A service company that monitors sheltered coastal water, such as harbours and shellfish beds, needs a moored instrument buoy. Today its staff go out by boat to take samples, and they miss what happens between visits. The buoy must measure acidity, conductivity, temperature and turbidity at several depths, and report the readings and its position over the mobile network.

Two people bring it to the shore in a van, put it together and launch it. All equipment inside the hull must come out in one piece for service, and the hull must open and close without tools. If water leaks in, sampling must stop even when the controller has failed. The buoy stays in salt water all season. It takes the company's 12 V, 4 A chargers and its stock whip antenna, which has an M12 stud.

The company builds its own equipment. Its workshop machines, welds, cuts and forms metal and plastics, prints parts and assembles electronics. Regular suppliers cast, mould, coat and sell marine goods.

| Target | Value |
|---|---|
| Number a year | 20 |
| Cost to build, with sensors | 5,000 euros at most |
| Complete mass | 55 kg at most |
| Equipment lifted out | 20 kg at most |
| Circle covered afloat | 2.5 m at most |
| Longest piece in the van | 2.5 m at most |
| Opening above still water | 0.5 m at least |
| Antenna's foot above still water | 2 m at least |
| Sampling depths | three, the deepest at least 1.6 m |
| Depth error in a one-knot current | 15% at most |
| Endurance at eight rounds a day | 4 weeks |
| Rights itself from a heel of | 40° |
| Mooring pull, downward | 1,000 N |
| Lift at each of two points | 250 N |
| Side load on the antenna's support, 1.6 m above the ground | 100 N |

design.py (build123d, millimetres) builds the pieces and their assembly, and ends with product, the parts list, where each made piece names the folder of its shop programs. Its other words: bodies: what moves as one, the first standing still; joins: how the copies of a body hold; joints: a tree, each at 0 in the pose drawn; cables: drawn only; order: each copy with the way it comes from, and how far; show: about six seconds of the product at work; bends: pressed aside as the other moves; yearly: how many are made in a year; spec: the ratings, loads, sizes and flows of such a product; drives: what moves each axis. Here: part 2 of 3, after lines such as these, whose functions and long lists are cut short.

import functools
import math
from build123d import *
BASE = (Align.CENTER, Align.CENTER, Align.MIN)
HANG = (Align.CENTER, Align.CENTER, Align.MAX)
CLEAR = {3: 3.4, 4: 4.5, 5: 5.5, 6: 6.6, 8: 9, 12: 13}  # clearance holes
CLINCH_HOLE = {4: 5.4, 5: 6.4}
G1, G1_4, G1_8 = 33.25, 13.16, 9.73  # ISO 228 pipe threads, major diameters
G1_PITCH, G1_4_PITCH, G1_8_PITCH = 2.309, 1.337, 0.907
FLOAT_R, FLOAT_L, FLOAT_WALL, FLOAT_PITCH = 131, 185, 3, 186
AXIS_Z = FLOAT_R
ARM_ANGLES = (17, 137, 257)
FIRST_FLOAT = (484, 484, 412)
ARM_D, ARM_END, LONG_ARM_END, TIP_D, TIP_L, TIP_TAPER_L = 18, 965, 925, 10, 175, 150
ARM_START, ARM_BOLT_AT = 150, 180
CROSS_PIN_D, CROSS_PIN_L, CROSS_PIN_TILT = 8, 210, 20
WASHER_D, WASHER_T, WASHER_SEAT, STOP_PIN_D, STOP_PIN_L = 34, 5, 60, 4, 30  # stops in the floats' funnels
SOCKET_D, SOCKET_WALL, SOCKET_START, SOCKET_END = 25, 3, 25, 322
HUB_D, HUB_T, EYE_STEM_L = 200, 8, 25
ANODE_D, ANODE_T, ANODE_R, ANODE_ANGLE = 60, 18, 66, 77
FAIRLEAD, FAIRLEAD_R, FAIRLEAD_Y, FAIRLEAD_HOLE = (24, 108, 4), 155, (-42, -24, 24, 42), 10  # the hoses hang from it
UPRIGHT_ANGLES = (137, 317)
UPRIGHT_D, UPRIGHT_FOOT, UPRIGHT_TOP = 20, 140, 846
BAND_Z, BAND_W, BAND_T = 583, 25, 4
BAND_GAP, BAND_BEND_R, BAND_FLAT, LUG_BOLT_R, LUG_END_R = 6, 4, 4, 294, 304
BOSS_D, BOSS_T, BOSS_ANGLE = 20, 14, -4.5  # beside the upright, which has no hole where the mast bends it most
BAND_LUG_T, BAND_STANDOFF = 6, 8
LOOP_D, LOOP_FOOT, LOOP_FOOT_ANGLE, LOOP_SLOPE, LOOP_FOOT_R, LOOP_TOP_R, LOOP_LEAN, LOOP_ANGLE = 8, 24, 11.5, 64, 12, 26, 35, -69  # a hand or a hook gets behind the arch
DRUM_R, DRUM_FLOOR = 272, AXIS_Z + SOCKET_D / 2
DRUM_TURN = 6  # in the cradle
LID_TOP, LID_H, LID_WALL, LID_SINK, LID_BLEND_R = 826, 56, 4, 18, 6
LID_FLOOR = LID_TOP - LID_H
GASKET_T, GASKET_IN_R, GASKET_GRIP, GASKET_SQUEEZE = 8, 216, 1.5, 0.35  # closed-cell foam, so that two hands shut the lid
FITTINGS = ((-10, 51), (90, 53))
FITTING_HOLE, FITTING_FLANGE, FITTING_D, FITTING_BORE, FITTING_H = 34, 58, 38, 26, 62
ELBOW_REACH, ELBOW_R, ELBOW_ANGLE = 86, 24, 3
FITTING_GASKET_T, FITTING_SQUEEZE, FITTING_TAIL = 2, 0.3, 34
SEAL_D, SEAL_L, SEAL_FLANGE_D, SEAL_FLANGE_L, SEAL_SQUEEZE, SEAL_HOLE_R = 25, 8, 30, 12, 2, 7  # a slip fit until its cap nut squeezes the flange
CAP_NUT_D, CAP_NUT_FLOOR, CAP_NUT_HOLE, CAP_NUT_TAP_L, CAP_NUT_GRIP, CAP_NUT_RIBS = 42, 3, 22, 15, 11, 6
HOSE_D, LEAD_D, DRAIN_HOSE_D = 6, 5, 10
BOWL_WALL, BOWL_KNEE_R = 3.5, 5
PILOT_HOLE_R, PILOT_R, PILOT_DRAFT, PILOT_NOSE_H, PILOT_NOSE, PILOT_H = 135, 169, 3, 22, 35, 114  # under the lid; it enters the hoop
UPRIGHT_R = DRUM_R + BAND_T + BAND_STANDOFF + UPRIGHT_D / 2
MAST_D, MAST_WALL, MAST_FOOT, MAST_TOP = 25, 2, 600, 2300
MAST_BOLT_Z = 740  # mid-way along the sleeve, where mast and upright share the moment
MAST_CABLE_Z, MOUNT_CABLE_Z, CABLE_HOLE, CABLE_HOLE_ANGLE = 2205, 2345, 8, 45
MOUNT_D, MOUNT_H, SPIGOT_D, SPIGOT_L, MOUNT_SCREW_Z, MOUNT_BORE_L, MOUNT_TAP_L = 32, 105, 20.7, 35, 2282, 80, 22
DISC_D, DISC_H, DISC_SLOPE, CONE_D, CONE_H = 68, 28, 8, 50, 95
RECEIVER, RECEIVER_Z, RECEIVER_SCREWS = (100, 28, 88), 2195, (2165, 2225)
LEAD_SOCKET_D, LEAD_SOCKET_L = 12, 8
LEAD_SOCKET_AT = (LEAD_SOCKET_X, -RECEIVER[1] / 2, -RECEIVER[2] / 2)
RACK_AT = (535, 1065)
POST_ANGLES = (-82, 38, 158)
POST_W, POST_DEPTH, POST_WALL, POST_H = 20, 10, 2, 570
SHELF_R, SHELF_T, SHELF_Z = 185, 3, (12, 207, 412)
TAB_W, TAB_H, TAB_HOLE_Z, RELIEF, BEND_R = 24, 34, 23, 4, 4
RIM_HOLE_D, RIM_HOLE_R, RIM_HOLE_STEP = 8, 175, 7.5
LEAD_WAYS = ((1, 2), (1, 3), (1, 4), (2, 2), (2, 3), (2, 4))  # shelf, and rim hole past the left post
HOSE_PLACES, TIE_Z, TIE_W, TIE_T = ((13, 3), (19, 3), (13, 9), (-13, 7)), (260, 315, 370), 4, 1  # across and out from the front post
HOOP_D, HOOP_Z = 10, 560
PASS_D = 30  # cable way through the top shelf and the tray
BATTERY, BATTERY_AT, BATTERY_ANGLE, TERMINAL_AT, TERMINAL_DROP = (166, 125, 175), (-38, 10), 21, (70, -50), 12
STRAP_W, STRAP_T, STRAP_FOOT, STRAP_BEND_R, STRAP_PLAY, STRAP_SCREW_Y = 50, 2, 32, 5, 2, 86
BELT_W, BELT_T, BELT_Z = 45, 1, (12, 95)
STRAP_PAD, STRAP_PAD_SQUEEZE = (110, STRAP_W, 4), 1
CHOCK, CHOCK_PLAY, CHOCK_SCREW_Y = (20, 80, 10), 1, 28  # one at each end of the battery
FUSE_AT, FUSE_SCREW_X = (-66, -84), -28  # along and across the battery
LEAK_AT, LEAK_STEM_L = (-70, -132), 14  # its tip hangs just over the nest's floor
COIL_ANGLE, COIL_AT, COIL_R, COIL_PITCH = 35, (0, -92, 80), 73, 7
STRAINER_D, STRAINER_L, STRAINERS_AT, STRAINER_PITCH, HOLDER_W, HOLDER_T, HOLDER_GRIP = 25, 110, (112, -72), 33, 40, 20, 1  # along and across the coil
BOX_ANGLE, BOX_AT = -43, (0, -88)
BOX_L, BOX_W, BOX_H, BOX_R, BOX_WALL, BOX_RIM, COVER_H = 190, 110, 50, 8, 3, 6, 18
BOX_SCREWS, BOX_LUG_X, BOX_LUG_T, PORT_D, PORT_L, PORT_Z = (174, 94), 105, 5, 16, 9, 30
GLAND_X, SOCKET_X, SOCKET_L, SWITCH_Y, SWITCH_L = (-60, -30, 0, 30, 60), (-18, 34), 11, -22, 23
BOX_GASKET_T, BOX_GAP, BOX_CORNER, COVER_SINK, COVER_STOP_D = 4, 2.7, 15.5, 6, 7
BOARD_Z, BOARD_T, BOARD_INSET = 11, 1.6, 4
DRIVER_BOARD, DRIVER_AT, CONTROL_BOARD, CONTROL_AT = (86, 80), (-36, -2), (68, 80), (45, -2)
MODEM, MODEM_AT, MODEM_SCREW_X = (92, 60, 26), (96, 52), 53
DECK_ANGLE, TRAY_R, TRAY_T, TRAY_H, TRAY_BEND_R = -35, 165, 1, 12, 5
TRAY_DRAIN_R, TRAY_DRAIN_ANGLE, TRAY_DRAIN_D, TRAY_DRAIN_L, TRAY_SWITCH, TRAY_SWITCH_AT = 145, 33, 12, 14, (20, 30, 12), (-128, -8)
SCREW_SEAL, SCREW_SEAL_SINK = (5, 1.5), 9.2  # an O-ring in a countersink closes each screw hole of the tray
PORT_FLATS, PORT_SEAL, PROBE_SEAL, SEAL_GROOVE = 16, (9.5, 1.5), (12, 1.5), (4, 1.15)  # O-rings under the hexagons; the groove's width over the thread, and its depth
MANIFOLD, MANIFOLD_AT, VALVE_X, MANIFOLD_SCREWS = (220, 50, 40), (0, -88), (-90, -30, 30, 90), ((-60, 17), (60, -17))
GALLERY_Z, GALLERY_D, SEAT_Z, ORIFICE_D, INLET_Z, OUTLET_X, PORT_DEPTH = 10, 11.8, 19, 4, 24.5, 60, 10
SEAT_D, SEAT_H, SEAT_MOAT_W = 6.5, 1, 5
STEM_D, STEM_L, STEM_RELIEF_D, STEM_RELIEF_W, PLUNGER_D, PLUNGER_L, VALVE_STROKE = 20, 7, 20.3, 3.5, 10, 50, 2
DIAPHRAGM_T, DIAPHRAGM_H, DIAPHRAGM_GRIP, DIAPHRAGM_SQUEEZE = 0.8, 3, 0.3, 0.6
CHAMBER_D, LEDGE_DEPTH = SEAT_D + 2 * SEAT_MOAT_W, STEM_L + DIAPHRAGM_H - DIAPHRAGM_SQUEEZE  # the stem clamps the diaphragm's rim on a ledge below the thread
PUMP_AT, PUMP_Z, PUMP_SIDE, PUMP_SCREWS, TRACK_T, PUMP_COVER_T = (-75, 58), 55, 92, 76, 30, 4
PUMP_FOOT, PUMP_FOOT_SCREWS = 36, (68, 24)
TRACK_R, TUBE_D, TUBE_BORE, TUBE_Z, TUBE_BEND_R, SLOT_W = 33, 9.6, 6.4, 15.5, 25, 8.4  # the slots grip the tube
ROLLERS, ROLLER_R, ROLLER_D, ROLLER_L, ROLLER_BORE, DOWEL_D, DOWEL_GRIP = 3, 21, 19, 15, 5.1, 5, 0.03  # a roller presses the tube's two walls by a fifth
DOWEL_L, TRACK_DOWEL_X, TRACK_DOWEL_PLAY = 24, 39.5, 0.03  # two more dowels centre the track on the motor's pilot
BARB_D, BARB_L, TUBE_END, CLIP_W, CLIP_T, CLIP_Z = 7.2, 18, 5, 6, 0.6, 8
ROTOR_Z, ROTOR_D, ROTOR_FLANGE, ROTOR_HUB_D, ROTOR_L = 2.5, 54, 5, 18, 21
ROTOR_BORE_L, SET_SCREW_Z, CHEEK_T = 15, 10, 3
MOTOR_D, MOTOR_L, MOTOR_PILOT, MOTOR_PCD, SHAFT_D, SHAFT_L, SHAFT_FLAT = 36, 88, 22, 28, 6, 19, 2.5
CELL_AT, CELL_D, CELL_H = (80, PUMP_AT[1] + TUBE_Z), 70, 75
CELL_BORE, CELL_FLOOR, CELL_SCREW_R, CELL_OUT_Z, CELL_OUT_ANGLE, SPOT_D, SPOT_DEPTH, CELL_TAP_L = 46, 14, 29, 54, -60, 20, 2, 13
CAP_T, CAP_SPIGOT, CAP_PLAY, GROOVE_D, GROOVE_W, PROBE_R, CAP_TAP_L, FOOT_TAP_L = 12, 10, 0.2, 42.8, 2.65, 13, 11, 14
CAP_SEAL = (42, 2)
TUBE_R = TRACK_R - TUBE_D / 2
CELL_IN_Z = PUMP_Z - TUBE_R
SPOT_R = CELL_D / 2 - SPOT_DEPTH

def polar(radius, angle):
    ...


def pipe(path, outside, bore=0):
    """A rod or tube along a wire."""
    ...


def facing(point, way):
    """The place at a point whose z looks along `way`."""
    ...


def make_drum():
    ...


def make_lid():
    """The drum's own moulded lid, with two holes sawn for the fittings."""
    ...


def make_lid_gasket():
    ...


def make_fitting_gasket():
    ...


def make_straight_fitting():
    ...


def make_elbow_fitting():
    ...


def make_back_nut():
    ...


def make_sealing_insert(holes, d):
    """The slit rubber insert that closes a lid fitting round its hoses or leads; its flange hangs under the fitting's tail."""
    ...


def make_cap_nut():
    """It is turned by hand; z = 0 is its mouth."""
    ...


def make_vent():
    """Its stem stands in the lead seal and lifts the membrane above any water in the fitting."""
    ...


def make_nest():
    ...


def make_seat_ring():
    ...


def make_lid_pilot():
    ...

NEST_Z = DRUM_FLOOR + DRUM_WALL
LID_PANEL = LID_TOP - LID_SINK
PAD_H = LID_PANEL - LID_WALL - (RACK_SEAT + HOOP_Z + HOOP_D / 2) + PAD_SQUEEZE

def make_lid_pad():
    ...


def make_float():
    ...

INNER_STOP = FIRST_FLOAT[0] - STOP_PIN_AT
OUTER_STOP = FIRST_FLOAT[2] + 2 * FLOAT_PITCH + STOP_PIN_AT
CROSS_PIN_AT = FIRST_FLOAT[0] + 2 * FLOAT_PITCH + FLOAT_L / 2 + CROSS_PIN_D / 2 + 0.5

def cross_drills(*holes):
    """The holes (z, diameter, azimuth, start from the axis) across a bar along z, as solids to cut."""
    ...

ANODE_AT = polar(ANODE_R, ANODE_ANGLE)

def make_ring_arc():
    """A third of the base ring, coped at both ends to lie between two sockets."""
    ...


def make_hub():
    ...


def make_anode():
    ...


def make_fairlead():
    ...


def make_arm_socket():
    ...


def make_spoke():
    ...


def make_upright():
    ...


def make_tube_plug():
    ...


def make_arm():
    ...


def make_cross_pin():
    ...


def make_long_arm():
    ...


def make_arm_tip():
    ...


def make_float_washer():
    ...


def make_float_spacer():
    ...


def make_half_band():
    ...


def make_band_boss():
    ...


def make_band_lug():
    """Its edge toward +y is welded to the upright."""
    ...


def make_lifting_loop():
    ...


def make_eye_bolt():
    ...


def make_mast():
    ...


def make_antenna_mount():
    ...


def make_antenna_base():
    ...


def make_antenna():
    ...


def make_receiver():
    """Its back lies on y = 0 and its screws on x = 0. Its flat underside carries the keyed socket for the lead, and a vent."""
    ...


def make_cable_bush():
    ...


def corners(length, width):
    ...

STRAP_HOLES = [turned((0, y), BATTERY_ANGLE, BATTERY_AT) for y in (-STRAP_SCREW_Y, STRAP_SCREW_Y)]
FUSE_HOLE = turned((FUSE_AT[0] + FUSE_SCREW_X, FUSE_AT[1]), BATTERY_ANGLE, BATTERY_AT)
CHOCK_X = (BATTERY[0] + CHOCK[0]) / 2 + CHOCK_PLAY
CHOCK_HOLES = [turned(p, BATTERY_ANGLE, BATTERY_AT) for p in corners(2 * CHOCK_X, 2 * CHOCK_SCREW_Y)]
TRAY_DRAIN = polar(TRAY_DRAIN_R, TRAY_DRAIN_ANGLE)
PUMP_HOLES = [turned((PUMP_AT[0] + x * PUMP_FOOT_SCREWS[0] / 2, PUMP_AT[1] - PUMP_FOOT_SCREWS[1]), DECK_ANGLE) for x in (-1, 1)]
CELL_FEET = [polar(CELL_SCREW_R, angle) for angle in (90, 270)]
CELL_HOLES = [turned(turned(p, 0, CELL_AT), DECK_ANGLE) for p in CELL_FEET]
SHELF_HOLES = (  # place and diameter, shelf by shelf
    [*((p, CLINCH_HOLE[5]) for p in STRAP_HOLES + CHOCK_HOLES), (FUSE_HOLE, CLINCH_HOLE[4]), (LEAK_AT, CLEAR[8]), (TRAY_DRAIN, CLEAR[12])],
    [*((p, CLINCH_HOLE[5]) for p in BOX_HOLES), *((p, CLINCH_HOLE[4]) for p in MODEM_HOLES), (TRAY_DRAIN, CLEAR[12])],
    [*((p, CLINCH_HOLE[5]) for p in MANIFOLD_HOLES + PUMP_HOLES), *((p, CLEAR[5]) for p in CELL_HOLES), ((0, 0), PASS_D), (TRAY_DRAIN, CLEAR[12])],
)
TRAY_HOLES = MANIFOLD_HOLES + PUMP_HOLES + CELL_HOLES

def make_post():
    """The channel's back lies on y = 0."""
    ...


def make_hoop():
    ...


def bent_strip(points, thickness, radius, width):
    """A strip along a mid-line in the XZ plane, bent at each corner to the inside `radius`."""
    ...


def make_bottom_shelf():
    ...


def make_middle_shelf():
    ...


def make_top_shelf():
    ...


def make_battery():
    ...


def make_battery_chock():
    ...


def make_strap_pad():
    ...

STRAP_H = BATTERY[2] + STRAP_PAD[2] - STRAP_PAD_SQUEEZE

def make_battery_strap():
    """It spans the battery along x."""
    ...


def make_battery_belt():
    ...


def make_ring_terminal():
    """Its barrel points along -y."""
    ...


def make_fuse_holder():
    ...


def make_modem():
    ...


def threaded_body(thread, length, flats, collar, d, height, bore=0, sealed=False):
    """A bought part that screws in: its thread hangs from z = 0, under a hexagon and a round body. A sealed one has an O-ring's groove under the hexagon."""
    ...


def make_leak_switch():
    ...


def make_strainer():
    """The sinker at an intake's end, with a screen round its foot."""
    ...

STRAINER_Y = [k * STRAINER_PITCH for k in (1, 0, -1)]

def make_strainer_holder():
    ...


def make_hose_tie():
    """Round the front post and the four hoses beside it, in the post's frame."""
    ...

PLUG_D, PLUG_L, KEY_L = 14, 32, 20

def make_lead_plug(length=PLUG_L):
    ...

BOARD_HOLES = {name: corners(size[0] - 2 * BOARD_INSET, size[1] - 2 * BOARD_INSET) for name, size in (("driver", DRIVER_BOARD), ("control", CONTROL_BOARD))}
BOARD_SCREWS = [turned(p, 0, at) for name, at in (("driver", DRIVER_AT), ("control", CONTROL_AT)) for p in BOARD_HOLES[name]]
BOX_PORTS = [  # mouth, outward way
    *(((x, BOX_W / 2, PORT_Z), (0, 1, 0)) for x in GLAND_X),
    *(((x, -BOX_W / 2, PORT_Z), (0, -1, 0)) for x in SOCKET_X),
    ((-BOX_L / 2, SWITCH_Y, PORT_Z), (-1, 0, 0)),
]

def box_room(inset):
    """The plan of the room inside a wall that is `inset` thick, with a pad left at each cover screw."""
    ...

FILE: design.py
def make_control_box():
    room, mouth = Pos(0, 0, BOX_WALL) * box_room(BOX_WALL), Pos(0, 0, BOX_WALL) * box_room(BOX_RIM)
    with BuildPart() as box:
        with BuildSketch():
            RectangleRounded(BOX_L, BOX_W, BOX_R)
        extrude(amount=BOX_H)
        extrude(room, amount=BOX_H - 2 * BOX_WALL, mode=Mode.SUBTRACT)
        extrude(mouth, amount=BOX_H, mode=Mode.SUBTRACT)
        with BuildSketch():
            with Locations((-BOX_LUG_X + 2, 0), (BOX_LUG_X - 2, 0)):
                RectangleRounded(20, 20, 4)
            with Locations((-BOX_LUG_X, 0), (BOX_LUG_X, 0)):
                Circle(CLEAR[5] / 2, mode=Mode.SUBTRACT)
        extrude(amount=BOX_LUG_T)
        with Locations(*BOARD_SCREWS):
            Cylinder(3.5, BOARD_Z, align=BASE)
        with Locations(*((x, y, BOARD_Z) for x, y in BOARD_SCREWS)):
            Cylinder(4 / 2, 7, align=HANG, mode=Mode.SUBTRACT)
        with Locations(*((x, y, BOX_H) for x, y in corners(*BOX_SCREWS))):
            Cylinder(5 / 2, 10, align=HANG, mode=Mode.SUBTRACT)
        with Locations(*(facing(port, way) for port, way in BOX_PORTS)):
            Cylinder(PORT_D / 2 + 0.25, BOX_WALL, align=HANG, mode=Mode.SUBTRACT)
    return box.part


def make_box_cover():
    room, mouth = Pos(0, 0, BOX_WALL) * box_room(BOX_WALL), box_room(BOX_RIM)
    with BuildPart() as cover:
        with BuildSketch():
            RectangleRounded(BOX_L, BOX_W, BOX_R)
        extrude(amount=COVER_H)
        fillet(cover.edges().group_by(Axis.Z)[-1], 3)
        extrude(mouth, amount=BOX_WALL, mode=Mode.SUBTRACT)
        extrude(room, amount=COVER_H - 2 * BOX_WALL, mode=Mode.SUBTRACT)
        with Locations(*corners(*BOX_SCREWS)):  # the screws clamp these stops, which set the gasket's squeeze
            Cylinder(COVER_STOP_D / 2, BOX_GAP, align=HANG)
        with Locations(*((x, y, COVER_H) for x, y in corners(*BOX_SCREWS))):
            CounterBoreHole(CLEAR[4] / 2, 4, COVER_SINK)
    return cover.part


def make_box_gasket():
    mouth = box_room(BOX_RIM)
    with BuildPart() as gasket:
        with BuildSketch():
            RectangleRounded(BOX_L, BOX_W, BOX_R)
            add(mouth, mode=Mode.SUBTRACT)
            with Locations(*corners(*BOX_SCREWS)):
                Circle(COVER_STOP_D / 2 + 0.3, mode=Mode.SUBTRACT)
        extrude(amount=BOX_GASKET_T)
    return gasket.part


def board(size, holes):
    with BuildPart() as laminate:
        with BuildSketch():
            Rectangle(*size)
            with Locations(*holes):
                Circle(3.2 / 2, mode=Mode.SUBTRACT)
        extrude(amount=BOARD_T)
    return laminate.part


def make_driver_board():
    return board(DRIVER_BOARD, BOARD_HOLES["driver"])


def make_control_board():
    return board(CONTROL_BOARD, BOARD_HOLES["control"])


# ---------------------------------------------------------------- sampling deck


def make_drip_tray():
    with BuildPart() as tray:
        with BuildSketch(Plane.XZ):
            with BuildLine():
                FilletPolyline((PASS_D / 2, TRAY_T / 2), (TRAY_R - TRAY_T / 2, TRAY_T / 2), (TRAY_R - TRAY_T / 2, TRAY_H), radius=TRAY_BEND_R + TRAY_T / 2)
            trace(line_width=TRAY_T)
        revolve()
        with Locations(*TRAY_HOLES):
            Hole(CLEAR[5] / 2)
        with Locations(TRAY_DRAIN):
            Hole(CLEAR[12] / 2)
    return tray.part


def make_tray_drain():
    with BuildPart() as drain:
        Cylinder(TRAY_DRAIN_D / 2 + 4, 1.5, align=BASE)
        Cylinder(TRAY_DRAIN_D / 2, TRAY_DRAIN_L, align=HANG)
        Cylinder(DRAIN_HOSE_D / 2 - 0.75, 2 * TRAY_DRAIN_L, align=HANG)
        Hole(DRAIN_HOSE_D / 2 - 1.75)
    return drain.part


def make_tray_switch():
    with BuildPart() as switch:
        Box(*TRAY_SWITCH, align=BASE)
        fillet(switch.edges().filter_by(Axis.Z), 4)
    return switch.part


def seal_sink():
    """The countersink for a screw's O-ring, as a solid to cut upward from z = 0."""
    return Solid.make_cone(SCREW_SEAL_SINK / 2, SCREW_SEAL_SINK / 2 - SHELF_T, SHELF_T)


def make_grommet():
    grip = SHELF_T + TRAY_T
    with BuildPart() as grommet:
        with BuildSketch(Plane.XZ):
            Polygon((11, -3), (PASS_D / 2 + 1.5, -3), (PASS_D / 2 + 1.5, 0), (PASS_D / 2, 0), (PASS_D / 2, grip), (PASS_D / 2 + 4, grip), (13, grip + TRAY_H), (11, grip + TRAY_H), align=None)
        revolve()
    return grommet.part


def make_small_grommet(hole, bore, grip):
    with BuildPart() as grommet:
        with BuildSketch(Plane.XZ):
            Polygon((bore / 2, -2), (hole / 2, -2), (hole / 2 + 0.8, 0), (hole / 2, 0), (hole / 2, grip), (hole / 2 + 1.5, grip), (hole / 2 + 1, grip + 1.5), (bore / 2, grip + 1.5), align=None)
        revolve()
    return grommet.part


MANIFOLD_PORTS = [  # mouth, outward way, thread, pitch, tap drill, drilled depth
    *(((x * MANIFOLD[0] / 2, 0, GALLERY_Z), (x, 0, 0), G1_4, G1_4_PITCH, GALLERY_D, MANIFOLD[0] / 2 + 4) for x in (-1, 1)),
    *(((x, -MANIFOLD[1] / 2, INLET_Z), (0, -1, 0), G1_8, G1_8_PITCH, 8.8, MANIFOLD[1] / 2 - 4) for x in VALVE_X),
    ((OUTLET_X, MANIFOLD[1] / 2, GALLERY_Z), (0, 1, 0), G1_8, G1_8_PITCH, 8.8, MANIFOLD[1] / 2 - 1),
]


def port_drills(ports, tapped):
    """Drilled and tapped ports, as solids to cut."""
    return [facing(mouth, Vector(way) * -1) * Solid.make_cylinder(d / 2, depth) for mouth, way, thread, _, drill, deep in ports for d, depth in ((thread, tapped), (drill, deep))]


def make_manifold():
    with BuildPart() as manifold:
        Box(*MANIFOLD, align=BASE)
        with Locations(*((x, 0, MANIFOLD[2]) for x in VALVE_X)):
            Cylinder(STEM_D / 2, LEDGE_DEPTH, align=HANG, mode=Mode.SUBTRACT)
            Cylinder(CHAMBER_D / 2, MANIFOLD[2] - SEAT_Z, align=HANG, mode=Mode.SUBTRACT)
            Cylinder(ORIFICE_D / 2, MANIFOLD[2] - GALLERY_Z, align=HANG, mode=Mode.SUBTRACT)
        with Locations(*((x, 0, MANIFOLD[2] - LEDGE_DEPTH) for x in VALVE_X)):  # the threads' reliefs, which take the diaphragms' rims
            Cylinder(STEM_RELIEF_D / 2, STEM_RELIEF_W, align=BASE, mode=Mode.SUBTRACT)
        with BuildSketch(Plane.XY.offset(SEAT_Z)), Locations(*((x, 0) for x in VALVE_X)):  # the seats stand proud
            Circle(CHAMBER_D / 2)
            Circle(SEAT_D / 2, mode=Mode.SUBTRACT)
        extrude(amount=-SEAT_H, mode=Mode.SUBTRACT)
        with Locations(*MANIFOLD_SCREWS):
            Hole(CLEAR[5] / 2)
            add(seal_sink(), mode=Mode.SUBTRACT)
        for drill in port_drills(MANIFOLD_PORTS, PORT_DEPTH):
            add(drill, mode=Mode.SUBTRACT)
    return manifold.part


def make_valve_coil():
    """Stem, coil and plug of a solenoid operator; the plug is on +y."""
    stem = threaded_body(STEM_D, STEM_L, 24, 6, 14, 52)
    with BuildPart() as coil:
        add(stem)
        with BuildSketch(Plane.XY.offset(7)):
            RectangleRounded(30, 32, 7)
        extrude(amount=36)
        with Locations((0, 24, 18)):
            Box(16, 18, 24, align=BASE)
        with Locations((0, 0, SEAT_Z - MANIFOLD[2])):
            Cylinder(PLUNGER_D / 2 + 0.05, PLUNGER_L + VALVE_STROKE, align=BASE, mode=Mode.SUBTRACT)
    return coil.part


def make_valve_plunger():
    with BuildPart() as plunger:
        Cylinder(PLUNGER_D / 2, PLUNGER_L, align=BASE)
    return plunger.part


def make_valve_diaphragm():
    """It hangs from the stem's end. One bead grips the poppet, the other is clamped on the manifold's ledge, and the fold between them rolls with the stroke."""
    with BuildPart() as diaphragm:
        with BuildSketch(Plane.XZ), Locations(((PLUNGER_D + STEM_D - 1) / 4, 0)):
            wide = (STEM_D - 1 - PLUNGER_D) / 2 + 2 * DIAPHRAGM_GRIP
            Rectangle(wide, DIAPHRAGM_H, align=(Align.CENTER, Align.MAX))
            Rectangle(wide - 4 * DIAPHRAGM_T, DIAPHRAGM_H - DIAPHRAGM_T, align=(Align.CENTER, Align.MAX), mode=Mode.SUBTRACT)
        revolve()
    return diaphragm.part


def make_hose_barb():
    return threaded_body(G1_8, 7, PORT_FLATS, 4, BARB_D, BARB_L, 4.5, sealed=True)


def make_tube_clip():
    bore = TUBE_D - 0.4
    with BuildPart() as clip:
        with BuildSketch():
            Circle(bore / 2 + CLIP_T)
            Rectangle(4, bore / 2 + 3, align=(Align.CENTER, Align.MIN))
            Circle(bore / 2, mode=Mode.SUBTRACT)
        extrude(amount=CLIP_W)
    return clip.part


def make_push_in():
    return threaded_body(G1_8, 7, PORT_FLATS, 6, 12, 16, 4.5, sealed=True)


def make_air_filter():
    return threaded_body(G1_8, 7, 12, 4, 11, 20)


def make_gallery_plug():
    return threaded_body(G1_4, 8, 17, 5, 12, 5)


TRACK_DOWELS = [(x * TRACK_DOWEL_X, 0) for x in (-1, 1)]


def make_pump_bracket():
    """About the pump's axis: the track's side on z = 0, the foot toward +y."""
    foot, middle = PUMP_Z - SHELF_T / 2, -SHELF_T / 2
    strip = bent_strip([(-PUMP_SIDE / 2, middle), (foot, middle), (foot, -PUMP_FOOT)], SHELF_T, BEND_R, PUMP_SIDE)
    with BuildPart() as bracket:
        add(strip, rotation=(0, 0, 90))
        Cylinder((MOTOR_PILOT + TRACK_DOWEL_PLAY) / 2, 2 * SHELF_T + 2, mode=Mode.SUBTRACT)
        with Locations(*TRACK_DOWELS):
            Cylinder((DOWEL_D - DOWEL_GRIP) / 2, 2 * SHELF_T + 2, mode=Mode.SUBTRACT)
        with PolarLocations(MOTOR_PCD / 2, 4, 45):
            Cylinder(CLEAR[3] / 2, 2 * SHELF_T + 2, mode=Mode.SUBTRACT)
        with Locations(*corners(PUMP_SCREWS, PUMP_SCREWS)):
            Cylinder(CLINCH_HOLE[4] / 2, 2 * SHELF_T + 2, mode=Mode.SUBTRACT)
        with Locations(*(facing((x * PUMP_FOOT_SCREWS[0] / 2, PUMP_Z, -PUMP_FOOT_SCREWS[1]), (0, -1, 0)) for x in (-1, 1))):
            Cylinder(CLEAR[5] / 2, 2 * SHELF_T, align=BASE, mode=Mode.SUBTRACT)
            add(seal_sink(), mode=Mode.SUBTRACT)
    return bracket.part


def pump_plate(thickness):
    with BuildPart() as plate:
        with BuildSketch():
            RectangleRounded(PUMP_SIDE, PUMP_SIDE, 8)
            with Locations(*corners(PUMP_SCREWS, PUMP_SCREWS)):
                Circle(CLEAR[4] / 2, mode=Mode.SUBTRACT)
        extrude(amount=thickness)
    return plate.part


def make_pump_track():
    plate = pump_plate(TRACK_T)
    with BuildPart() as track:
        add(plate)
        Hole(TRACK_R)
        with Locations(*TRACK_DOWELS):
            Hole((DOWEL_D + TRACK_DOWEL_PLAY) / 2)
        with Locations(*((0, y * TUBE_R, TUBE_Z - TUBE_D / 2) for y in (-1, 1))):
            Box(PUMP_SIDE, SLOT_W, TRACK_T, align=(Align.MIN, Align.CENTER, Align.MIN), mode=Mode.SUBTRACT)
    return track.part


def make_pump_cover():
    return pump_plate(PUMP_COVER_T)


DOWELS = [polar(ROLLER_R, 180 + k * 360 / ROLLERS) for k in range(ROLLERS)]


def make_pump_rotor():
    with BuildPart() as rotor:
        with BuildSketch(Plane.XZ):
            Polygon((SHAFT_D / 2, 0), (ROTOR_D / 2, 0), (ROTOR_D / 2, ROTOR_FLANGE), (ROTOR_HUB_D / 2, ROTOR_FLANGE), (ROTOR_HUB_D / 2, ROTOR_L),
                    (4 / 2, ROTOR_L), (4 / 2, ROTOR_BORE_L), (SHAFT_D / 2 - 0.1, ROTOR_BORE_L),
                    (SHAFT_D / 2 - 0.1, ROTOR_BORE_L - 0.5), (SHAFT_D / 2, ROTOR_BORE_L - 0.5), align=None)
        revolve()
        with Locations(*DOWELS):
            Hole((DOWEL_D - DOWEL_GRIP) / 2)
        add(cross_drills((SET_SCREW_Z, 4, 0, 0)), mode=Mode.SUBTRACT)
    return rotor.part


def make_rotor_cheek():
    with BuildPart() as cheek:
        with BuildSketch():
            Circle(ROTOR_D / 2 + 1)
            with Locations(*DOWELS):  # ISO 273 medium: the rotor's flange carries the dowels, and the cheek keeps the rollers on
                Circle(CLEAR[DOWEL_D] / 2, mode=Mode.SUBTRACT)
            Circle(CLEAR[4] / 2, mode=Mode.SUBTRACT)
        extrude(amount=CHEEK_T)
    return cheek.part


def make_pump_roller():
    with BuildPart() as roller:
        Cylinder(ROLLER_D / 2, ROLLER_L, align=BASE)
        chamfer(roller.edges().filter_by(GeomType.CIRCLE), 0.5)
        Hole(ROLLER_BORE / 2)
    return roller.part


def make_gearmotor():
    with BuildPart() as motor:
        Cylinder(MOTOR_D / 2, 34, align=HANG)
        Cylinder(MOTOR_D / 2 - 1, MOTOR_L, align=HANG)
        Cylinder(MOTOR_PILOT / 2, 2, align=BASE)
        with Locations((0, 0, 2)):
            Cylinder(SHAFT_D / 2 + 0.02, 14, align=HANG, mode=Mode.SUBTRACT)
        with PolarLocations(MOTOR_PCD / 2, 4, 45):
            Cylinder(3 / 2, 7, align=HANG, mode=Mode.SUBTRACT)
    return motor.part


def make_motor_shaft():
    with BuildPart() as shaft:
        with Locations((0, 0, -12)):
            Cylinder(SHAFT_D / 2 - 0.01, SHAFT_L + 12, align=BASE)
        with Locations((SHAFT_FLAT, 0, SHAFT_L - 12)):
            Box(2, SHAFT_D, 12, align=(Align.MIN, Align.CENTER, Align.MIN), mode=Mode.SUBTRACT)
    return shaft.part


def make_pump_tube():
    """From the manifold's barb round the track to the cell's barb, in the deck's frame."""
    x, y = PUMP_AT[0], PUMP_AT[1] + TUBE_Z
    start, high, low = MANIFOLD_AT[1] + MANIFOLD[1] / 2 + TUBE_END, PUMP_Z + TUBE_R, PUMP_Z - TUBE_R
    with BuildLine() as path:
        FilletPolyline((OUTLET_X, start, GALLERY_Z), (OUTLET_X, start + 50, GALLERY_Z), (20, y, high), (x, y, high), radius=TUBE_BEND_R)
        ThreePointArc((x, y, high), (x - TUBE_R, y, PUMP_Z), (x, y, low))
        Line((x, y, low), (CELL_AT[0] - SPOT_R - TUBE_END, y, low))
    return pipe(path.wire(), TUBE_D, TUBE_BORE)


CELL_WAYS = ((180, CELL_IN_Z), (CELL_OUT_ANGLE, CELL_OUT_Z))
CELL_PORTS = [((*polar(SPOT_R, angle), z), (*polar(1, angle), 0), G1_8, G1_8_PITCH, 8.8, 16) for angle, z in CELL_WAYS]  # each on a spot face (ISO 1179)
CAP_SCREWS = [polar(CELL_SCREW_R, angle) for angle in (0, 120, 240)]
PROBES = [polar(PROBE_R, angle) for angle in (60, 180, 300)]


def make_flow_cell():
    with BuildPart() as cell:
        with BuildSketch(Plane.XZ):
            Polygon((0, 0), (CELL_D / 2, 0), (CELL_D / 2, CELL_H), (CELL_BORE / 2 + 0.7, CELL_H), (CELL_BORE / 2, CELL_H - 2), (CELL_BORE / 2, CELL_FLOOR), (0, CELL_FLOOR), align=None)
        revolve()
        with Locations(*((x, y, CELL_H) for x, y in CAP_SCREWS)):
            Cylinder(4 / 2, CAP_TAP_L, align=HANG, mode=Mode.SUBTRACT)
            Cylinder(3.3 / 2, CAP_TAP_L + 3, align=HANG, mode=Mode.SUBTRACT)
        with Locations(*CELL_FEET):
            Cylinder(5 / 2, FOOT_TAP_L, align=BASE, mode=Mode.SUBTRACT)
            Cylinder(4.2 / 2, FOOT_TAP_L + 3, align=BASE, mode=Mode.SUBTRACT)
            add(seal_sink(), mode=Mode.SUBTRACT)
        with Locations(*(facing(*port[:2]) for port in CELL_PORTS)):
            Cylinder(SPOT_D / 2, 2 * SPOT_DEPTH, align=BASE, mode=Mode.SUBTRACT)
        for drill in port_drills(CELL_PORTS, CELL_TAP_L):
            add(drill, mode=Mode.SUBTRACT)
    return cell.part


def make_cell_cap():
    spigot, groove = (CELL_BORE - CAP_PLAY) / 2, -CAP_SPIGOT / 2
    with BuildPart() as cap:
        with BuildSketch(Plane.XZ):
            Polygon((0, -CAP_SPIGOT), (spigot - 0.5, -CAP_SPIGOT), (spigot, 0.5 - CAP_SPIGOT), (spigot, groove - GROOVE_W / 2), (GROOVE_D / 2, groove - GROOVE_W / 2),
                    (GROOVE_D / 2, groove + GROOVE_W / 2), (spigot, groove + GROOVE_W / 2), (spigot, 0), (CELL_D / 2, 0), (CELL_D / 2, CAP_T), (0, CAP_T), align=None)
        revolve()
        with Locations(*CAP_SCREWS):
            Hole(CLEAR[4] / 2)
        with Locations(*PROBES):
            Hole(12 / 2)
    return cap.part


def make_probe():
    head = threaded_body(12, 14, 18, 8, 15, 36, sealed=True)
    with BuildPart() as probe:
        add(head)
        Cylinder(5, CAP_T + CELL_H - CELL_FLOOR - 8, align=HANG)
    return probe.part


# ---------------------------------------------------------------- standard parts


def make_screw(standard, d, length):
    across, high, key = {"ISO4762": {4: (7, 4, 3), 5: (8.5, 5, 4), 6: (10, 6, 5)},
                         "ISO7380": {3: (5.7, 1.65, 2), 4: (7.6, 2.2, 2.5), 5: (9.5, 2.75, 3), 6: (10.5, 3.3, 4), 8: (14, 4.4, 5)}}[standard][d]
    with BuildPart() as screw:
        with BuildSketch(Plane.XZ):
            with BuildLine():
                rim, crown = ((across / 2, 0.9 * high), (0.45 * across, high)) if standard == "ISO4762" else ((across / 2, 0.15 * high), (0.3 * across, high))
                Polyline(crown, (0, high), (0, -length), (0.4 * d, -length), (d / 2, 0.1 * d - length), (d / 2, 0), (across / 2, 0), rim)
                SagittaArc(crown, rim, 0.02 * across)
            make_face()
        revolve()
        with BuildSketch(Plane.XY.offset(high)):
            RegularPolygon(key / 2, 6, major_radius=False)
        extrude(amount=-0.55 * high, mode=Mode.SUBTRACT)
    return screw.part


def make_nut(d, flats, height, collar=0):
    with BuildPart() as nut:
        with BuildSketch():
            RegularPolygon(flats / 2, 6, major_radius=False)
        extrude(amount=height)
        Cylinder(0.45 * flats, height + collar, align=BASE)
        Hole(d / 2)
    return nut.part


def make_clinch_nut(d, across):
    with BuildPart() as nut:
        Cylinder(across / 2, 2, align=BASE)
        Cylinder(CLINCH_HOLE[d] / 2, 0.9, align=HANG)
        Hole(d / 2)
    return nut.part


def make_insert(d, length):
    with BuildPart() as insert:
        Cylinder((d + 1) / 2, length, align=HANG)
        Hole(d / 2)
    return insert.part


def make_pin(d, length, align=BASE):
    with BuildPart() as pin:
        Cylinder(d / 2, length, align=align)
        chamfer(pin.edges().filter_by(GeomType.CIRCLE), d / 10)
    return pin.part


def make_o_ring(bore, cord):
    with BuildPart() as seal:
        Torus((bore + cord) / 2, cord / 2)
    return seal.part


# ---------------------------------------------------------------- places

FLIP = Rot(180, 0, 0)
OUTWARD = Rot(0, 90, 0)  # lays a piece's z along x
ARMS = [Rot(0, 0, angle) * Pos(0, 0, AXIS_Z) for angle in ARM_ANGLES]
SOCKET_TURNS = [Rot(0, 0, 180 if angle in UPRIGHT_ANGLES else 0) for angle in ARM_ANGLES]  # a socket's drain looks up into its upright, or else down
SIDES = [Rot(0, 0, angle) for angle in UPRIGHT_ANGLES]
MAST = SIDES[0] * Pos(UPRIGHT_R, 0, 0)
HUB_Z = AXIS_Z - SOCKET_D / 2 - HUB_T
BOSSES = [side * Rot(0, 0, BOSS_ANGLE) * Pos(DRUM_R + BAND_T, 0, BAND_Z) * OUTWARD for side in SIDES]
FAIRLEAD_PLACE = SIDES[1] * Pos(FAIRLEAD_R, 0, AXIS_Z - SOCKET_D / 2 - FAIRLEAD[2])
FITTING_SEAT = LID_PANEL + FITTING_GASKET_T - FITTING_SQUEEZE
TAILS = [Pos(x, y, FITTING_SEAT - FITTING_TAIL) for x, y in FITTINGS]
RACK = Pos(*RACK_AT, 0)
SHELVES = [RACK * Pos(0, 0, z) for z in SHELF_Z]
LOW = SHELVES[0] * Pos(0, 0, SHELF_T)
CELLS = LOW * Pos(*BATTERY_AT, 0) * Rot(0, 0, BATTERY_ANGLE)
TERMINALS = [CELLS * Pos(x, TERMINAL_AT[1], BATTERY[2] - TERMINAL_DROP) for x in (-TERMINAL_AT[0], TERMINAL_AT[0])]
FUSE = CELLS * Pos(*FUSE_AT, 0)
MID = SHELVES[1] * Pos(0, 0, SHELF_T) * Rot(0, 0, BOX_ANGLE)
BOX = MID * Pos(*BOX_AT, 0)
PORTS = [BOX * facing(port, way) for port, way in BOX_PORTS]
TRAY = SHELVES[2] * Pos(0, 0, SHELF_T)
DECK = TRAY * Pos(0, 0, TRAY_T) * Rot(0, 0, DECK_ANGLE)
BLOCK = DECK * Pos(*MANIFOLD_AT, 0)
BLOCK_PORTS = [BLOCK * facing(port[0], port[1]) for port in MANIFOLD_PORTS]
PUMP = DECK * Pos(*PUMP_AT, PUMP_Z) * Rot(-90, 0, 0)
CELL = DECK * Pos(*CELL_AT, 0)
CELL_MOUTHS = [CELL * facing(port[0], port[1]) for port in CELL_PORTS]
SEALED_PORTS = [*BLOCK_PORTS[3:], *CELL_MOUTHS]
BARBS = [BLOCK_PORTS[6], CELL_MOUTHS[0]]
POSTS = [RACK * Rot(0, 0, angle) * Pos(SHELF_R, 0, 0) * Rot(0, 0, -90) for angle in POST_ANGLES]
TABS = [level * Rot(0, 0, angle) * Pos(SHELF_R, 0, TAB_HOLE_Z) for level in SHELVES for angle in POST_ANGLES]
COIL = LOW * Rot(0, 0, COIL_ANGLE) * Pos(*COIL_AT) * Rot(90, 0, 0)  # the stowed hoses; its z points off the rack
HOLDER = LOW * Rot(0, 0, COIL_ANGLE) * Pos(*STRAINERS_AT, 0)
HOSE_TURNS = (6, 4.5, 3.5, 3)  # intakes that reach 1.8, 1.2 and 0.4 m down, and the outlet, each tied to the post and with 0.6 m of slack under the lid
LEAD_COIL, LEAD_PITCH = MID * Pos(-36, 98, 0), 5.5
LEAD_COIL_R, LEAD_TURNS = 66, 6
DECK_COIL_R, DECK_TURNS = 58, 3
LEAD_ENDS = [LEAD_COIL * Pos(-10, y, PLUG_D / 2) * OUTWARD for y in (-18, -2)]


def at(frame, x=0, y=0, z=0):
    return [round(v, 2) for v in (frame * Pos(x, y, z)).position]


def way(frame, x=0, y=0, z=1, length=1):
    return [round(v * length, 4) for v in ((frame * Pos(x, y, z)).position - frame.position).normalized()]


def coil_z(hose, layer):
    return (2 * hose + layer) * COIL_PITCH


if __name__ == "__main__":
    float_, socket, arm, washer, stop_pin = make_float(), make_arm_socket(), make_arm(), make_float_washer(), make_pin(STOP_PIN_D, STOP_PIN_L, Align.CENTER)
    upright, half_band, boss, band_lug, loop = make_upright(), make_half_band(), make_band_boss(), make_band_lug(), make_lifting_loop()
    tube_plug, bush, cap_nut, chock, tie = make_tube_plug(), make_cable_bush(), make_cap_nut(), make_battery_chock(), make_hose_tie()
    ring_arc, fitting_gasket, back_nut, cross_pin = make_ring_arc(), make_fitting_gasket(), make_back_nut(), make_cross_pin()
    post, belt, lug, strainer, roller, dowel = make_post(), make_battery_belt(), make_ring_terminal(), make_strainer(), make_pump_roller(), make_pin(DOWEL_D, DOWEL_L)
    coil, plunger, barb, push_in, plug, probe = make_valve_coil(), make_valve_plunger(), make_hose_barb(), make_push_in(), make_gallery_plug(), make_probe()
    lock_nut, rim_grommet, hose_grip = make_nut(PORT_D, 20, 5), make_small_grommet(RIM_HOLE_D, 4, SHELF_T), make_small_grommet(FAIRLEAD_HOLE, HOSE_D - 0.5, FAIRLEAD[2])
    drain_grommet = make_small_grommet(CLEAR[12], DRAIN_HOSE_D, SHELF_T)
    diaphragm, clip, screw_seal, port_seal, probe_seal = make_valve_diaphragm(), make_tube_clip(), make_o_ring(*SCREW_SEAL), make_o_ring(*PORT_SEAL), make_o_ring(*PROBE_SEAL)
    gland, panel_socket = threaded_body(PORT_D, PORT_L, 20, 4, 19, 24, 10.5), threaded_body(PORT_D, SOCKET_L, 19, 3, 17, 10)

    m6_nut, m4_clinch, m5_clinch, m3_insert, m4_insert = make_nut(6, 10, 5.2, 1.8), make_clinch_nut(4, 7.9), make_clinch_nut(5, 8.7), make_insert(3, 4), make_insert(4, 6)
    m3x6, m3x8, m4x8, m5x8, m5x10, m5x16, m5x35, m8x20 = (make_screw("ISO7380", *size) for size in ((3, 6), (3, 8), (4, 8), (5, 8), (5, 10), (5, 16), (5, 35), (8, 20)))
    m4x20, m4x40, m5x50, m6x25, m6x35 = (make_screw("ISO4762", *size) for size in ((4, 20), (4, 40), (5, 50), (6, 25), (6, 35)))
    across, tilted = Rot(-90, 0, 0), Rot(CROSS_PIN_TILT - 90, 0, 0)
    loose_lug, in_groove = BAND_GAP / 2 + BAND_T, Pos(0, 0, SEAL_GROOVE[1] / 2)
    assembly = Compound(children=[
        Pos(0, 0, HUB_Z) * make_hub(),  # Hub-1
        *[a * Pos(SOCKET_START, 0, 0) * OUTWARD * turn * socket for a, turn in zip(ARMS, SOCKET_TURNS)],  # Arm socket
        SIDES[1] * Pos(SOCKET_START, 0, AXIS_Z) * OUTWARD * make_spoke(),  # Spoke-1
        *[a * Rot(0, 0, 60) * ring_arc for a in ARMS],  # Ring arc
        *[side * Pos(UPRIGHT_R, 0, UPRIGHT_FOOT) * upright for side in SIDES],  # Upright
        *[place * Pos(0, 0, BOSS_T) * band_lug for place in BOSSES],  # Band lug
        FAIRLEAD_PLACE * make_fairlead(),  # Fairlead-1
        *[FAIRLEAD_PLACE * Pos(0, y, 0) * hose_grip for y in FAIRLEAD_Y],  # Hose grip
        *[side * Pos(UPRIGHT_R, 0, UPRIGHT_TOP) * tube_plug for side in SIDES],  # Tube plug
        Pos(0, 0, HUB_Z) * FLIP * make_eye_bolt(),  # Mooring eye-1
        Pos(0, 0, HUB_Z + HUB_T) * make_nut(12, 18, 10.8, 3.6),  # Nut M12-1
        *[a * Pos(ARM_START, 0, 0) * OUTWARD * arm for a in ARMS[:2]],  # Arm
        ARMS[2] * Pos(ARM_START, 0, 0) * OUTWARD * make_long_arm(),  # Long arm-1
        ARMS[2] * Pos(LONG_ARM_END, 0, 0) * OUTWARD * make_arm_tip(),  # Arm tip-1
        *[a * Pos(first + k * FLOAT_PITCH, 0, 0) * OUTWARD * float_ for a, first in zip(ARMS, FIRST_FLOAT) for k in (0, 1)],  # Yellow float
        *[a * Pos(first + 2 * FLOAT_PITCH, 0, 0) * OUTWARD * float_ for a, first in zip(ARMS, FIRST_FLOAT)],  # Red float
        *[a * Pos(x, 0, 0) * OUTWARD * washer for a, x in zip(ARMS, [INNER_STOP + STOP_PIN_D / 2] * 2 + [OUTER_STOP - STOP_PIN_D / 2 - WASHER_T])],  # Float washer
        *[a * Pos(x, 0, 0) * across * stop_pin for a, x in zip(ARMS, (INNER_STOP, INNER_STOP, OUTER_STOP))],  # Stop pin
        ARMS[2] * Pos(SOCKET_END, 0, 0) * OUTWARD * make_float_spacer(),  # Float spacer-1
        *[a * Pos(CROSS_PIN_AT, 0, 0) * tilted * Pos(0, 0, CROSS_PIN_L / 2) * cross_pin for a in ARMS[:2]],  # Cross pin
        *[a * Pos(ARM_END, 0, 0) * OUTWARD * make_pin(6, 8, HANG) for a in ARMS[:2]],  # Set screw M6
        *[a * Pos(ARM_BOLT_AT, SOCKET_D / 2, 0) * across * m6x35 for a in ARMS],  # Screw M6x35
        *[a * Pos(ARM_BOLT_AT, -SOCKET_D / 2, 0) * across * FLIP * m6_nut for a in ARMS],  # Nut M6
        Rot(0, 0, DRUM_TURN) * make_drum(),  # Drum-1
        *[side * Pos(0, 0, BAND_Z) * half_band for side in SIDES],  # Half band
        *[place * boss for place in BOSSES],  # Band boss
        *[side * Rot(0, 0, LOOP_ANGLE) * Pos(0, 0, BAND_Z) * loop for side in SIDES],  # Lifting loop
        *[side * Pos(loose_lug, -LUG_BOLT_R, BAND_Z) * OUTWARD * m6x25 for side in SIDES],  # Screw M6x25
        *[side * Pos(-loose_lug, -LUG_BOLT_R, BAND_Z) * OUTWARD * FLIP * m6_nut for side in SIDES],  # Nut M6
        *[place * Pos(0, 0, BOSS_T + BAND_LUG_T) * m8x20 for place in BOSSES],  # Screw M8x20
        Pos(0, 0, NEST_Z) * make_nest(),  # Nest-1
        Pos(0, 0, NEST_Z + BOWL_WALL) * make_seat_ring(),  # Seat ring-1
        Pos(0, 0, LID_FLOOR) * make_lid(),  # Lid-1
        Pos(0, 0, LID_TOP - LID_WALL - GASKET_T) * make_lid_gasket(),  # Lid gasket-1
        Pos(0, 0, LID_PANEL - LID_WALL - PILOT_H) * make_lid_pilot(),  # Lid pilot-1
        Pos(0, 0, LID_PANEL - LID_WALL - PAD_H) * make_lid_pad(),  # Lid pad-1
        *[Pos(x, y, LID_PANEL) * fitting_gasket for x, y in FITTINGS],  # Fitting gasket
        Pos(*FITTINGS[0], FITTING_SEAT) * make_straight_fitting(),  # Straight fitting-1
        Pos(*FITTINGS[1], FITTING_SEAT) * Rot(0, 0, ELBOW_ANGLE) * make_elbow_fitting(),  # Elbow fitting-1
        *[Pos(x, y, LID_PANEL - LID_WALL) * FLIP * back_nut for x, y in FITTINGS],  # Back nut
        TAILS[0] * make_sealing_insert(3, LEAD_D),  # Lead seal-1
        TAILS[0] * Pos(SEAL_HOLE_R, 0, FITTING_TAIL + FITTING_H) * make_vent(),  # Vent-1
        TAILS[1] * make_sealing_insert(4, HOSE_D),  # Hose seal-1
        *[tail * Pos(0, 0, CAP_NUT_GRIP) * cap_nut for tail in TAILS],  # Cap nut
        MAST * Pos(0, 0, MAST_FOOT) * make_mast(),  # Mast-1
        MAST * Pos(0, MAST_D / 2, MAST_BOLT_Z) * across * m6x35,  # Screw M6x35
        MAST * Pos(0, -MAST_D / 2, MAST_BOLT_Z) * across * FLIP * m6_nut,  # Nut M6
        Pos(*ANODE_AT, HUB_Z) * make_anode(),  # Anode-1
        Pos(*ANODE_AT, HUB_Z - ANODE_T) * FLIP * m6x35,  # Screw M6x35
        Pos(*ANODE_AT, HUB_Z + HUB_T) * m6_nut,  # Nut M6
        MAST * Pos(0, 0, MAST_TOP) * make_antenna_mount(),  # Antenna mount-1
        MAST * Pos(MAST_D / 2, 0, MOUNT_SCREW_Z) * OUTWARD * m5x16,  # Screw M5x16
        *[MAST * Rot(0, 0, CABLE_HOLE_ANGLE) * Pos(d / 2, 0, z) * OUTWARD * bush for d, z in ((MAST_D, MAST_CABLE_Z), (MOUNT_D, MOUNT_CABLE_Z))],  # Cable bush
        MAST * Pos(0, 0, MAST_TOP + MOUNT_H) * make_antenna_base(),  # Antenna base-1
        MAST * Pos(0, 0, MAST_TOP + MOUNT_H + DISC_H) * make_antenna(),  # Antenna-1
        MAST * Pos(0, -MAST_D / 2, RECEIVER_Z) * make_receiver(),  # Receiver-1
        MAST * Pos(0, -MAST_D / 2, RECEIVER_Z) * Pos(LEAD_SOCKET_AT) * FLIP * threaded_body(LEAD_SOCKET_D, LEAD_SOCKET_L, 15, 3, 14, 8),  # Lead socket-1
        *[MAST * Pos(0, MAST_D / 2, z) * across * m5x35 for z in RECEIVER_SCREWS],  # Screw M5x35
        *[place * post for place in POSTS],  # Post
        *[POSTS[0] * Pos(0, 0, z) * tie for z in TIE_Z],  # Hose tie
        RACK * Pos(0, 0, HOOP_Z) * make_hoop(),  # Hoop-1
        SHELVES[0] * make_bottom_shelf(),  # Bottom shelf-1
        SHELVES[1] * make_middle_shelf(),  # Middle shelf-1
        SHELVES[2] * make_top_shelf(),  # Top shelf-1
        *[tab * Pos(-SHELF_T, 0, 0) * OUTWARD * FLIP * m5_clinch for tab in TABS],  # Tab nut
        *[tab * Pos(POST_WALL, 0, 0) * OUTWARD * m5x8 for tab in TABS],  # Post screw
        *[level * Pos(*p, 0) * FLIP * m5_clinch for level, holes in zip(SHELVES, SHELF_HOLES) for p, d in holes if d == CLINCH_HOLE[5]],  # Clinch nut M5
        *[level * Pos(*p, 0) * FLIP * m4_clinch for level, holes in zip(SHELVES, SHELF_HOLES) for p, d in holes if d == CLINCH_HOLE[4]],  # Clinch nut M4
        *[SHELVES[level] * Pos(*polar(RIM_HOLE_R, POST_ANGLES[2] + k * RIM_HOLE_STEP), 0) * rim_grommet for level, k in LEAD_WAYS],  # Rim grommet
        *[level * Pos(*TRAY_DRAIN, 0) * drain_grommet for level in SHELVES[:2]],  # Drain grommet
        CELLS * make_battery(),  # Battery-1
        CELLS * Rot(0, 0, 90) * make_battery_strap(),  # Battery strap-1
        CELLS * Rot(0, 0, 90) * Pos(0, 0, STRAP_H - STRAP_PAD[2]) * make_strap_pad(),  # Strap pad-1
        *[CELLS * Pos(x, 0, 0) * chock for x in (-CHOCK_X, CHOCK_X)],  # Battery chock
        *[LOW * Pos(*p, CHOCK[2]) * m5x16 for p in CHOCK_HOLES],  # Screw M5x16
        *[CELLS * Pos(0, 0, z) * belt for z in BELT_Z],  # Battery belt
        *[LOW * Pos(*p, STRAP_T) * m5x10 for p in STRAP_HOLES],  # Screw M5x10
        *[terminal * lug for terminal in TERMINALS],  # Ring terminal
        *[terminal * Pos(0, 0, 1) * m5x10 for terminal in TERMINALS],  # Screw M5x10
        FUSE * make_fuse_holder(),  # Fuse holder-1
        LOW * Pos(*FUSE_HOLE, 2) * m4x8,  # Screw M4x8
        LOW * Pos(*LEAK_AT, 0) * make_leak_switch(),  # Leak switch-1
        SHELVES[0] * Pos(*LEAK_AT, 0) * FLIP * make_nut(8, 13, 4),  # Nut M8-1
        HOLDER * make_strainer_holder(),  # Strainer holder-1
        *[HOLDER * Pos(0, y, 0) * strainer for y in STRAINER_Y],  # Strainer
        BOX * make_control_box(),  # Control box-1
        *[BOX * Pos(x, y, BOARD_Z) * m3_insert for x, y in BOARD_SCREWS],  # Insert M3
        *[BOX * Pos(x, y, BOX_H) * m4_insert for x, y in corners(*BOX_SCREWS)],  # Insert M4
        BOX * Pos(*DRIVER_AT, BOARD_Z) * make_driver_board(),  # Driver board-1
        BOX * Pos(*CONTROL_AT, BOARD_Z) * make_control_board(),  # Control board-1
        *[BOX * Pos(x, y, BOARD_Z + BOARD_T) * m3x6 for x, y in BOARD_SCREWS],  # Screw M3x6
        *[port * gland for port in PORTS[:5]],  # Gland
        PORTS[5] * panel_socket,  # Charge socket-1
        PORTS[6] * panel_socket,  # Panel socket-1
        PORTS[7] * threaded_body(PORT_D, SWITCH_L, 19, 3, 14, 6),  # Main switch-1
        *[port * Pos(0, 0, -BOX_WALL) * FLIP * lock_nut for port in PORTS],  # Lock nut
        BOX * Pos(0, 0, BOX_H - (BOX_GASKET_T - BOX_GAP) / 2) * make_box_gasket(),  # Box gasket-1
        BOX * Pos(0, 0, BOX_H + BOX_GAP) * make_box_cover(),  # Box cover-1
        *[BOX * Pos(x, y, BOX_H + BOX_GAP + COVER_H - COVER_SINK) * m4x20 for x, y in corners(*BOX_SCREWS)],  # Screw M4x20
        *[BOX * Pos(x, 0, BOX_LUG_T) * m5x10 for x in (-BOX_LUG_X, BOX_LUG_X)],  # Screw M5x10
        MID * Pos(*MODEM_AT, 0) * make_modem(),  # Modem-1
        *[MID * Pos(MODEM_AT[0] + x, MODEM_AT[1], 2) * m4x8 for x in (-MODEM_SCREW_X, MODEM_SCREW_X)],  # Screw M4x8
        LEAD_ENDS[0] * make_lead_plug(),  # Lead plug-1
        LEAD_ENDS[1] * make_lead_plug(),  # Deck socket-1
        LEAD_ENDS[1] * Pos(0, 0, PLUG_L) * make_lead_plug(KEY_L),  # Key plug-1
        TRAY * make_drip_tray(),  # Drip tray-1
        TRAY * Pos(*TRAY_DRAIN, TRAY_T) * make_tray_drain(),  # Tray drain-1
        SHELVES[2] * Pos(*TRAY_DRAIN, 0) * FLIP * make_nut(TRAY_DRAIN_D, 18, 6),  # Drain nut-1
        DECK * Pos(*TRAY_SWITCH_AT, 0) * make_tray_switch(),  # Tray switch-1
        *[TRAY * Pos(*p, TRAY_T + 0.4 * SCREW_SEAL[1]) * screw_seal for p in TRAY_HOLES],  # Screw seal
        SHELVES[2] * make_grommet(),  # Grommet-1
        BLOCK * make_manifold(),  # Manifold-1
        *[BLOCK * Pos(x, y, MANIFOLD[2]) * m5x50 for x, y in MANIFOLD_SCREWS],  # Screw M5x50
        *[BLOCK * Pos(x, 0, MANIFOLD[2]) * coil for x in VALVE_X],  # Valve coil
        *[BLOCK * Pos(x, 0, SEAT_Z) * plunger for x in VALVE_X],  # Valve plunger
        *[BLOCK * Pos(x, 0, MANIFOLD[2] - STEM_L) * diaphragm for x in VALVE_X],  # Valve diaphragm
        *[port * plug for port in BLOCK_PORTS[:2]],  # Gallery plug
        BLOCK_PORTS[2] * make_air_filter(),  # Air filter-1
        *[port * push_in for port in (*BLOCK_PORTS[3:6], CELL_MOUTHS[1])],  # Hose connector
        *[port * barb for port in BARBS],  # Hose barb
        *[port * in_groove * port_seal for port in SEALED_PORTS],  # Port seal
        PUMP * make_pump_bracket(),  # Pump bracket-1
        *[PUMP * Pos(x, y, -SHELF_T) * FLIP * m4_clinch for x, y in corners(PUMP_SCREWS, PUMP_SCREWS)],  # Clinch nut M4
        *[TRAY * Pos(*p, TRAY_T + SHELF_T) * m5x10 for p in PUMP_HOLES],  # Screw M5x10
        PUMP * Pos(0, 0, -SHELF_T) * make_gearmotor(),  # Gearmotor-1
        PUMP * Pos(0, 0, -SHELF_T) * make_motor_shaft(),  # Motor shaft-1
        *[PUMP * Pos(*polar(MOTOR_PCD / 2, 45 + 90 * k), 0) * m3x8 for k in range(4)],  # Screw M3x8
        PUMP * Pos(0, 0, ROTOR_Z) * make_pump_rotor(),  # Pump rotor-1
        PUMP * Pos(SHAFT_FLAT + 6, 0, ROTOR_Z + SET_SCREW_Z) * OUTWARD * make_pin(4, 6, HANG),  # Set screw M4-1
        *[PUMP * Pos(x, y, ROTOR_Z) * dowel for x, y in DOWELS],  # Dowel
        *[PUMP * Pos(x, y, -SHELF_T) * dowel for x, y in TRACK_DOWELS],  # Dowel
        *[PUMP * Pos(x, y, TUBE_Z - ROLLER_L / 2) * roller for x, y in DOWELS],  # Pump roller
        PUMP * Pos(0, 0, ROTOR_Z + ROTOR_L) * make_rotor_cheek(),  # Rotor cheek-1
        PUMP * Pos(0, 0, ROTOR_Z + ROTOR_L + CHEEK_T) * m4x8,  # Screw M4x8
        PUMP * make_pump_track(),  # Pump track-1
        PUMP * Pos(0, 0, TRACK_T) * make_pump_cover(),  # Pump cover-1
        *[PUMP * Pos(x, y, TRACK_T + PUMP_COVER_T) * m4x40 for x, y in corners(PUMP_SCREWS, PUMP_SCREWS)],  # Screw M4x40
        DECK * make_pump_tube(),  # Pump tube-1
        *[port * Pos(0, 0, CLIP_Z) * clip for port in BARBS],  # Tube clip
        CELL * make_flow_cell(),  # Flow cell-1
        *[SHELVES[2] * Pos(*p, 0) * FLIP * m5x16 for p in CELL_HOLES],  # Screw M5x16
        CELL * Pos(0, 0, CELL_H) * make_cell_cap(),  # Cell cap-1
        CELL * Pos(0, 0, CELL_H - CAP_SPIGOT / 2) * make_o_ring(*CAP_SEAL),  # O-ring-1
        *[CELL * Pos(x, y, CELL_H + CAP_T) * m4x20 for x, y in CAP_SCREWS],  # Screw M4x20
        *[CELL * Pos(x, y, CELL_H + CAP_T) * probe for x, y in PROBES],  # Probe
        *[CELL * Pos(x, y, CELL_H + CAP_T) * in_groove * probe_seal for x, y in PROBES],  # Probe seal
    ])


# ---------------------------------------------------------------- product


def made(name, material, finish, **more):
    return {name: {"folder": name.lower().replace(" ", "_"), "material": material, "finish": finish, **more}}


def unit(name, sold_as, material, finish, grams, *threads, **more):
    return {name: {"bought": sold_as, "material": material, "finish": finish, "grams": grams, **({"threads": list(threads)} if threads else {}), **more}}


def thread(male, d, pitch, start, end):
    return {"male": male, "d": d, "pitch": pitch, "from": list(start), "to": list(end)}


def stem(d, pitch, length):
    return thread(True, d, pitch, (0, 0, 0), (0, 0, -length))


def tapped(d, pitch, mouth, outward, depth):
    return thread(False, d, pitch, mouth, Vector(mouth) - Vector(outward) * depth)


def copies(name, *numbers):
    return [f"{name}-{n}" for n in numbers]


def put(names, direction=None, travel=60):
    names = [names] if isinstance(names, str) else list(names)
    return {"put": names, "from": list(direction), "travel": travel} if direction else {"put": names}


def group(name, *steps):
    return {"group": name, "steps": list(steps)}


def route(body, d, finish, *corners_, radius=None):
    """A cable along straights between the corners, rounded at each."""
    through, points = [], [Vector(c[0]) if len(c) == 2 else Vector(c) for c in corners_]
    for k, (corner, point) in enumerate(zip(corners_, points)):
        back, ahead = point - points[max(k - 1, 0)], points[min(k + 1, len(points) - 1)] - point
        if len(corner) == 2:
            marks = [(point, Vector(corner[1]))]
        elif k in (0, len(points) - 1):
            marks = [(point, back + ahead)]
        else:
            cut = (radius or 4 * d) * math.tan(math.radians(back.get_angle(ahead)) / 2)
            marks = [(point - back.normalized() * cut, back), (point + ahead.normalized() * cut, ahead)]
        through += [[body, [round(v, 2) for v in p], [round(v, 3) for v in w.normalized()]] for p, w in marks]
    return {"d": d, "finish": finish, "through": through}


def winding(frame, start, turns, radii, heights):
    """Points of a coil about the frame's z, anticlockwise from the angle `start`, between two radii and two heights."""
    steps, points = round(6 * turns), []
    for k in range(steps + 1):
        radius, z = (a + (b - a) * k / steps for a, b in (radii, heights))
        angle = start + 360 * turns * k / steps
        points.append((at(frame, *polar(radius, angle), z), way(frame, *polar(1, angle + 90), 0)))
    return points


UP, DOWN = (0, 0, 1), (0, 0, -1)
BLACK_STEEL, SILVER = "black paint", "anodised aluminium"
FLOATS = [(f"Yellow float-{2 * a + k + 1}" if k < 2 else f"Red float-{a + 1}", a, k) for a in range(3) for k in range(3)]
PUMP_WAY = way(PUMP)
VALVE = "media-separated solenoid valve 12 V 6 W, normally closed, M20x1, only PPS and EPDM wetted"
DECK_CONNECTOR = "keyed cable socket IP68, 4 poles 5 A, with shorting plug"

pieces = {
    **unit("Drum", "wide-mouth food drum 150 L, blow-moulded, 452 mm screw neck", "HDPE", "#dcd92e plastic", 6260),
    **unit("Lid", "moulded screw lid of the 150 L drum", "HDPE", "#2a62a8 plastic", 1200),
    **unit("Yellow float", "apple net float 262 x 185, 20 mm bore, yellow", "HDPE", "#ecd820 plastic", 590),
    **unit("Red float", "apple net float 262 x 185, 20 mm bore, red", "HDPE", "#e2380e plastic", 590),
    **made("Lid gasket", "foam", "black foam"),
    **made("Fitting gasket", "rubber EPDM", "black rubber"),
    **made("Box gasket", "foam", "black foam"),
    **made("Seat ring", "rubber EPDM", "black rubber"),
    **made("Nest", "HDPE", "white plastic"),
    **made("Lid pilot", "HDPE", "white plastic"),
    **{k: v for name in ("Lid pad", "Strap pad", "Strainer holder") for k, v in made(name, "foam", "black foam").items()},
    **made("Battery chock", "aluminium 6061-T6", "aluminium"),
    **{k: v for name in ("Hub", "Half band", "Lifting loop", "Band lug", "Fairlead") for k, v in made(name, "mild steel S235", BLACK_STEEL).items()},
    **{k: v for name in ("Arm socket", "Spoke", "Ring arc", "Upright", "Arm", "Long arm", "Arm tip") for k, v in made(name, "structural steel S355", BLACK_STEEL).items()},
    **made("Band boss", "mild steel S235", BLACK_STEEL, threads=[tapped(8, 1.25, (0, 0, BOSS_T), UP, BOSS_T)]),
    **made("Cross pin", "stainless steel 316", "stainless steel"),
    **made("Float washer", "acetal (POM)", "black plastic"),
    **made("Float spacer", "acetal (POM)", "black plastic"),
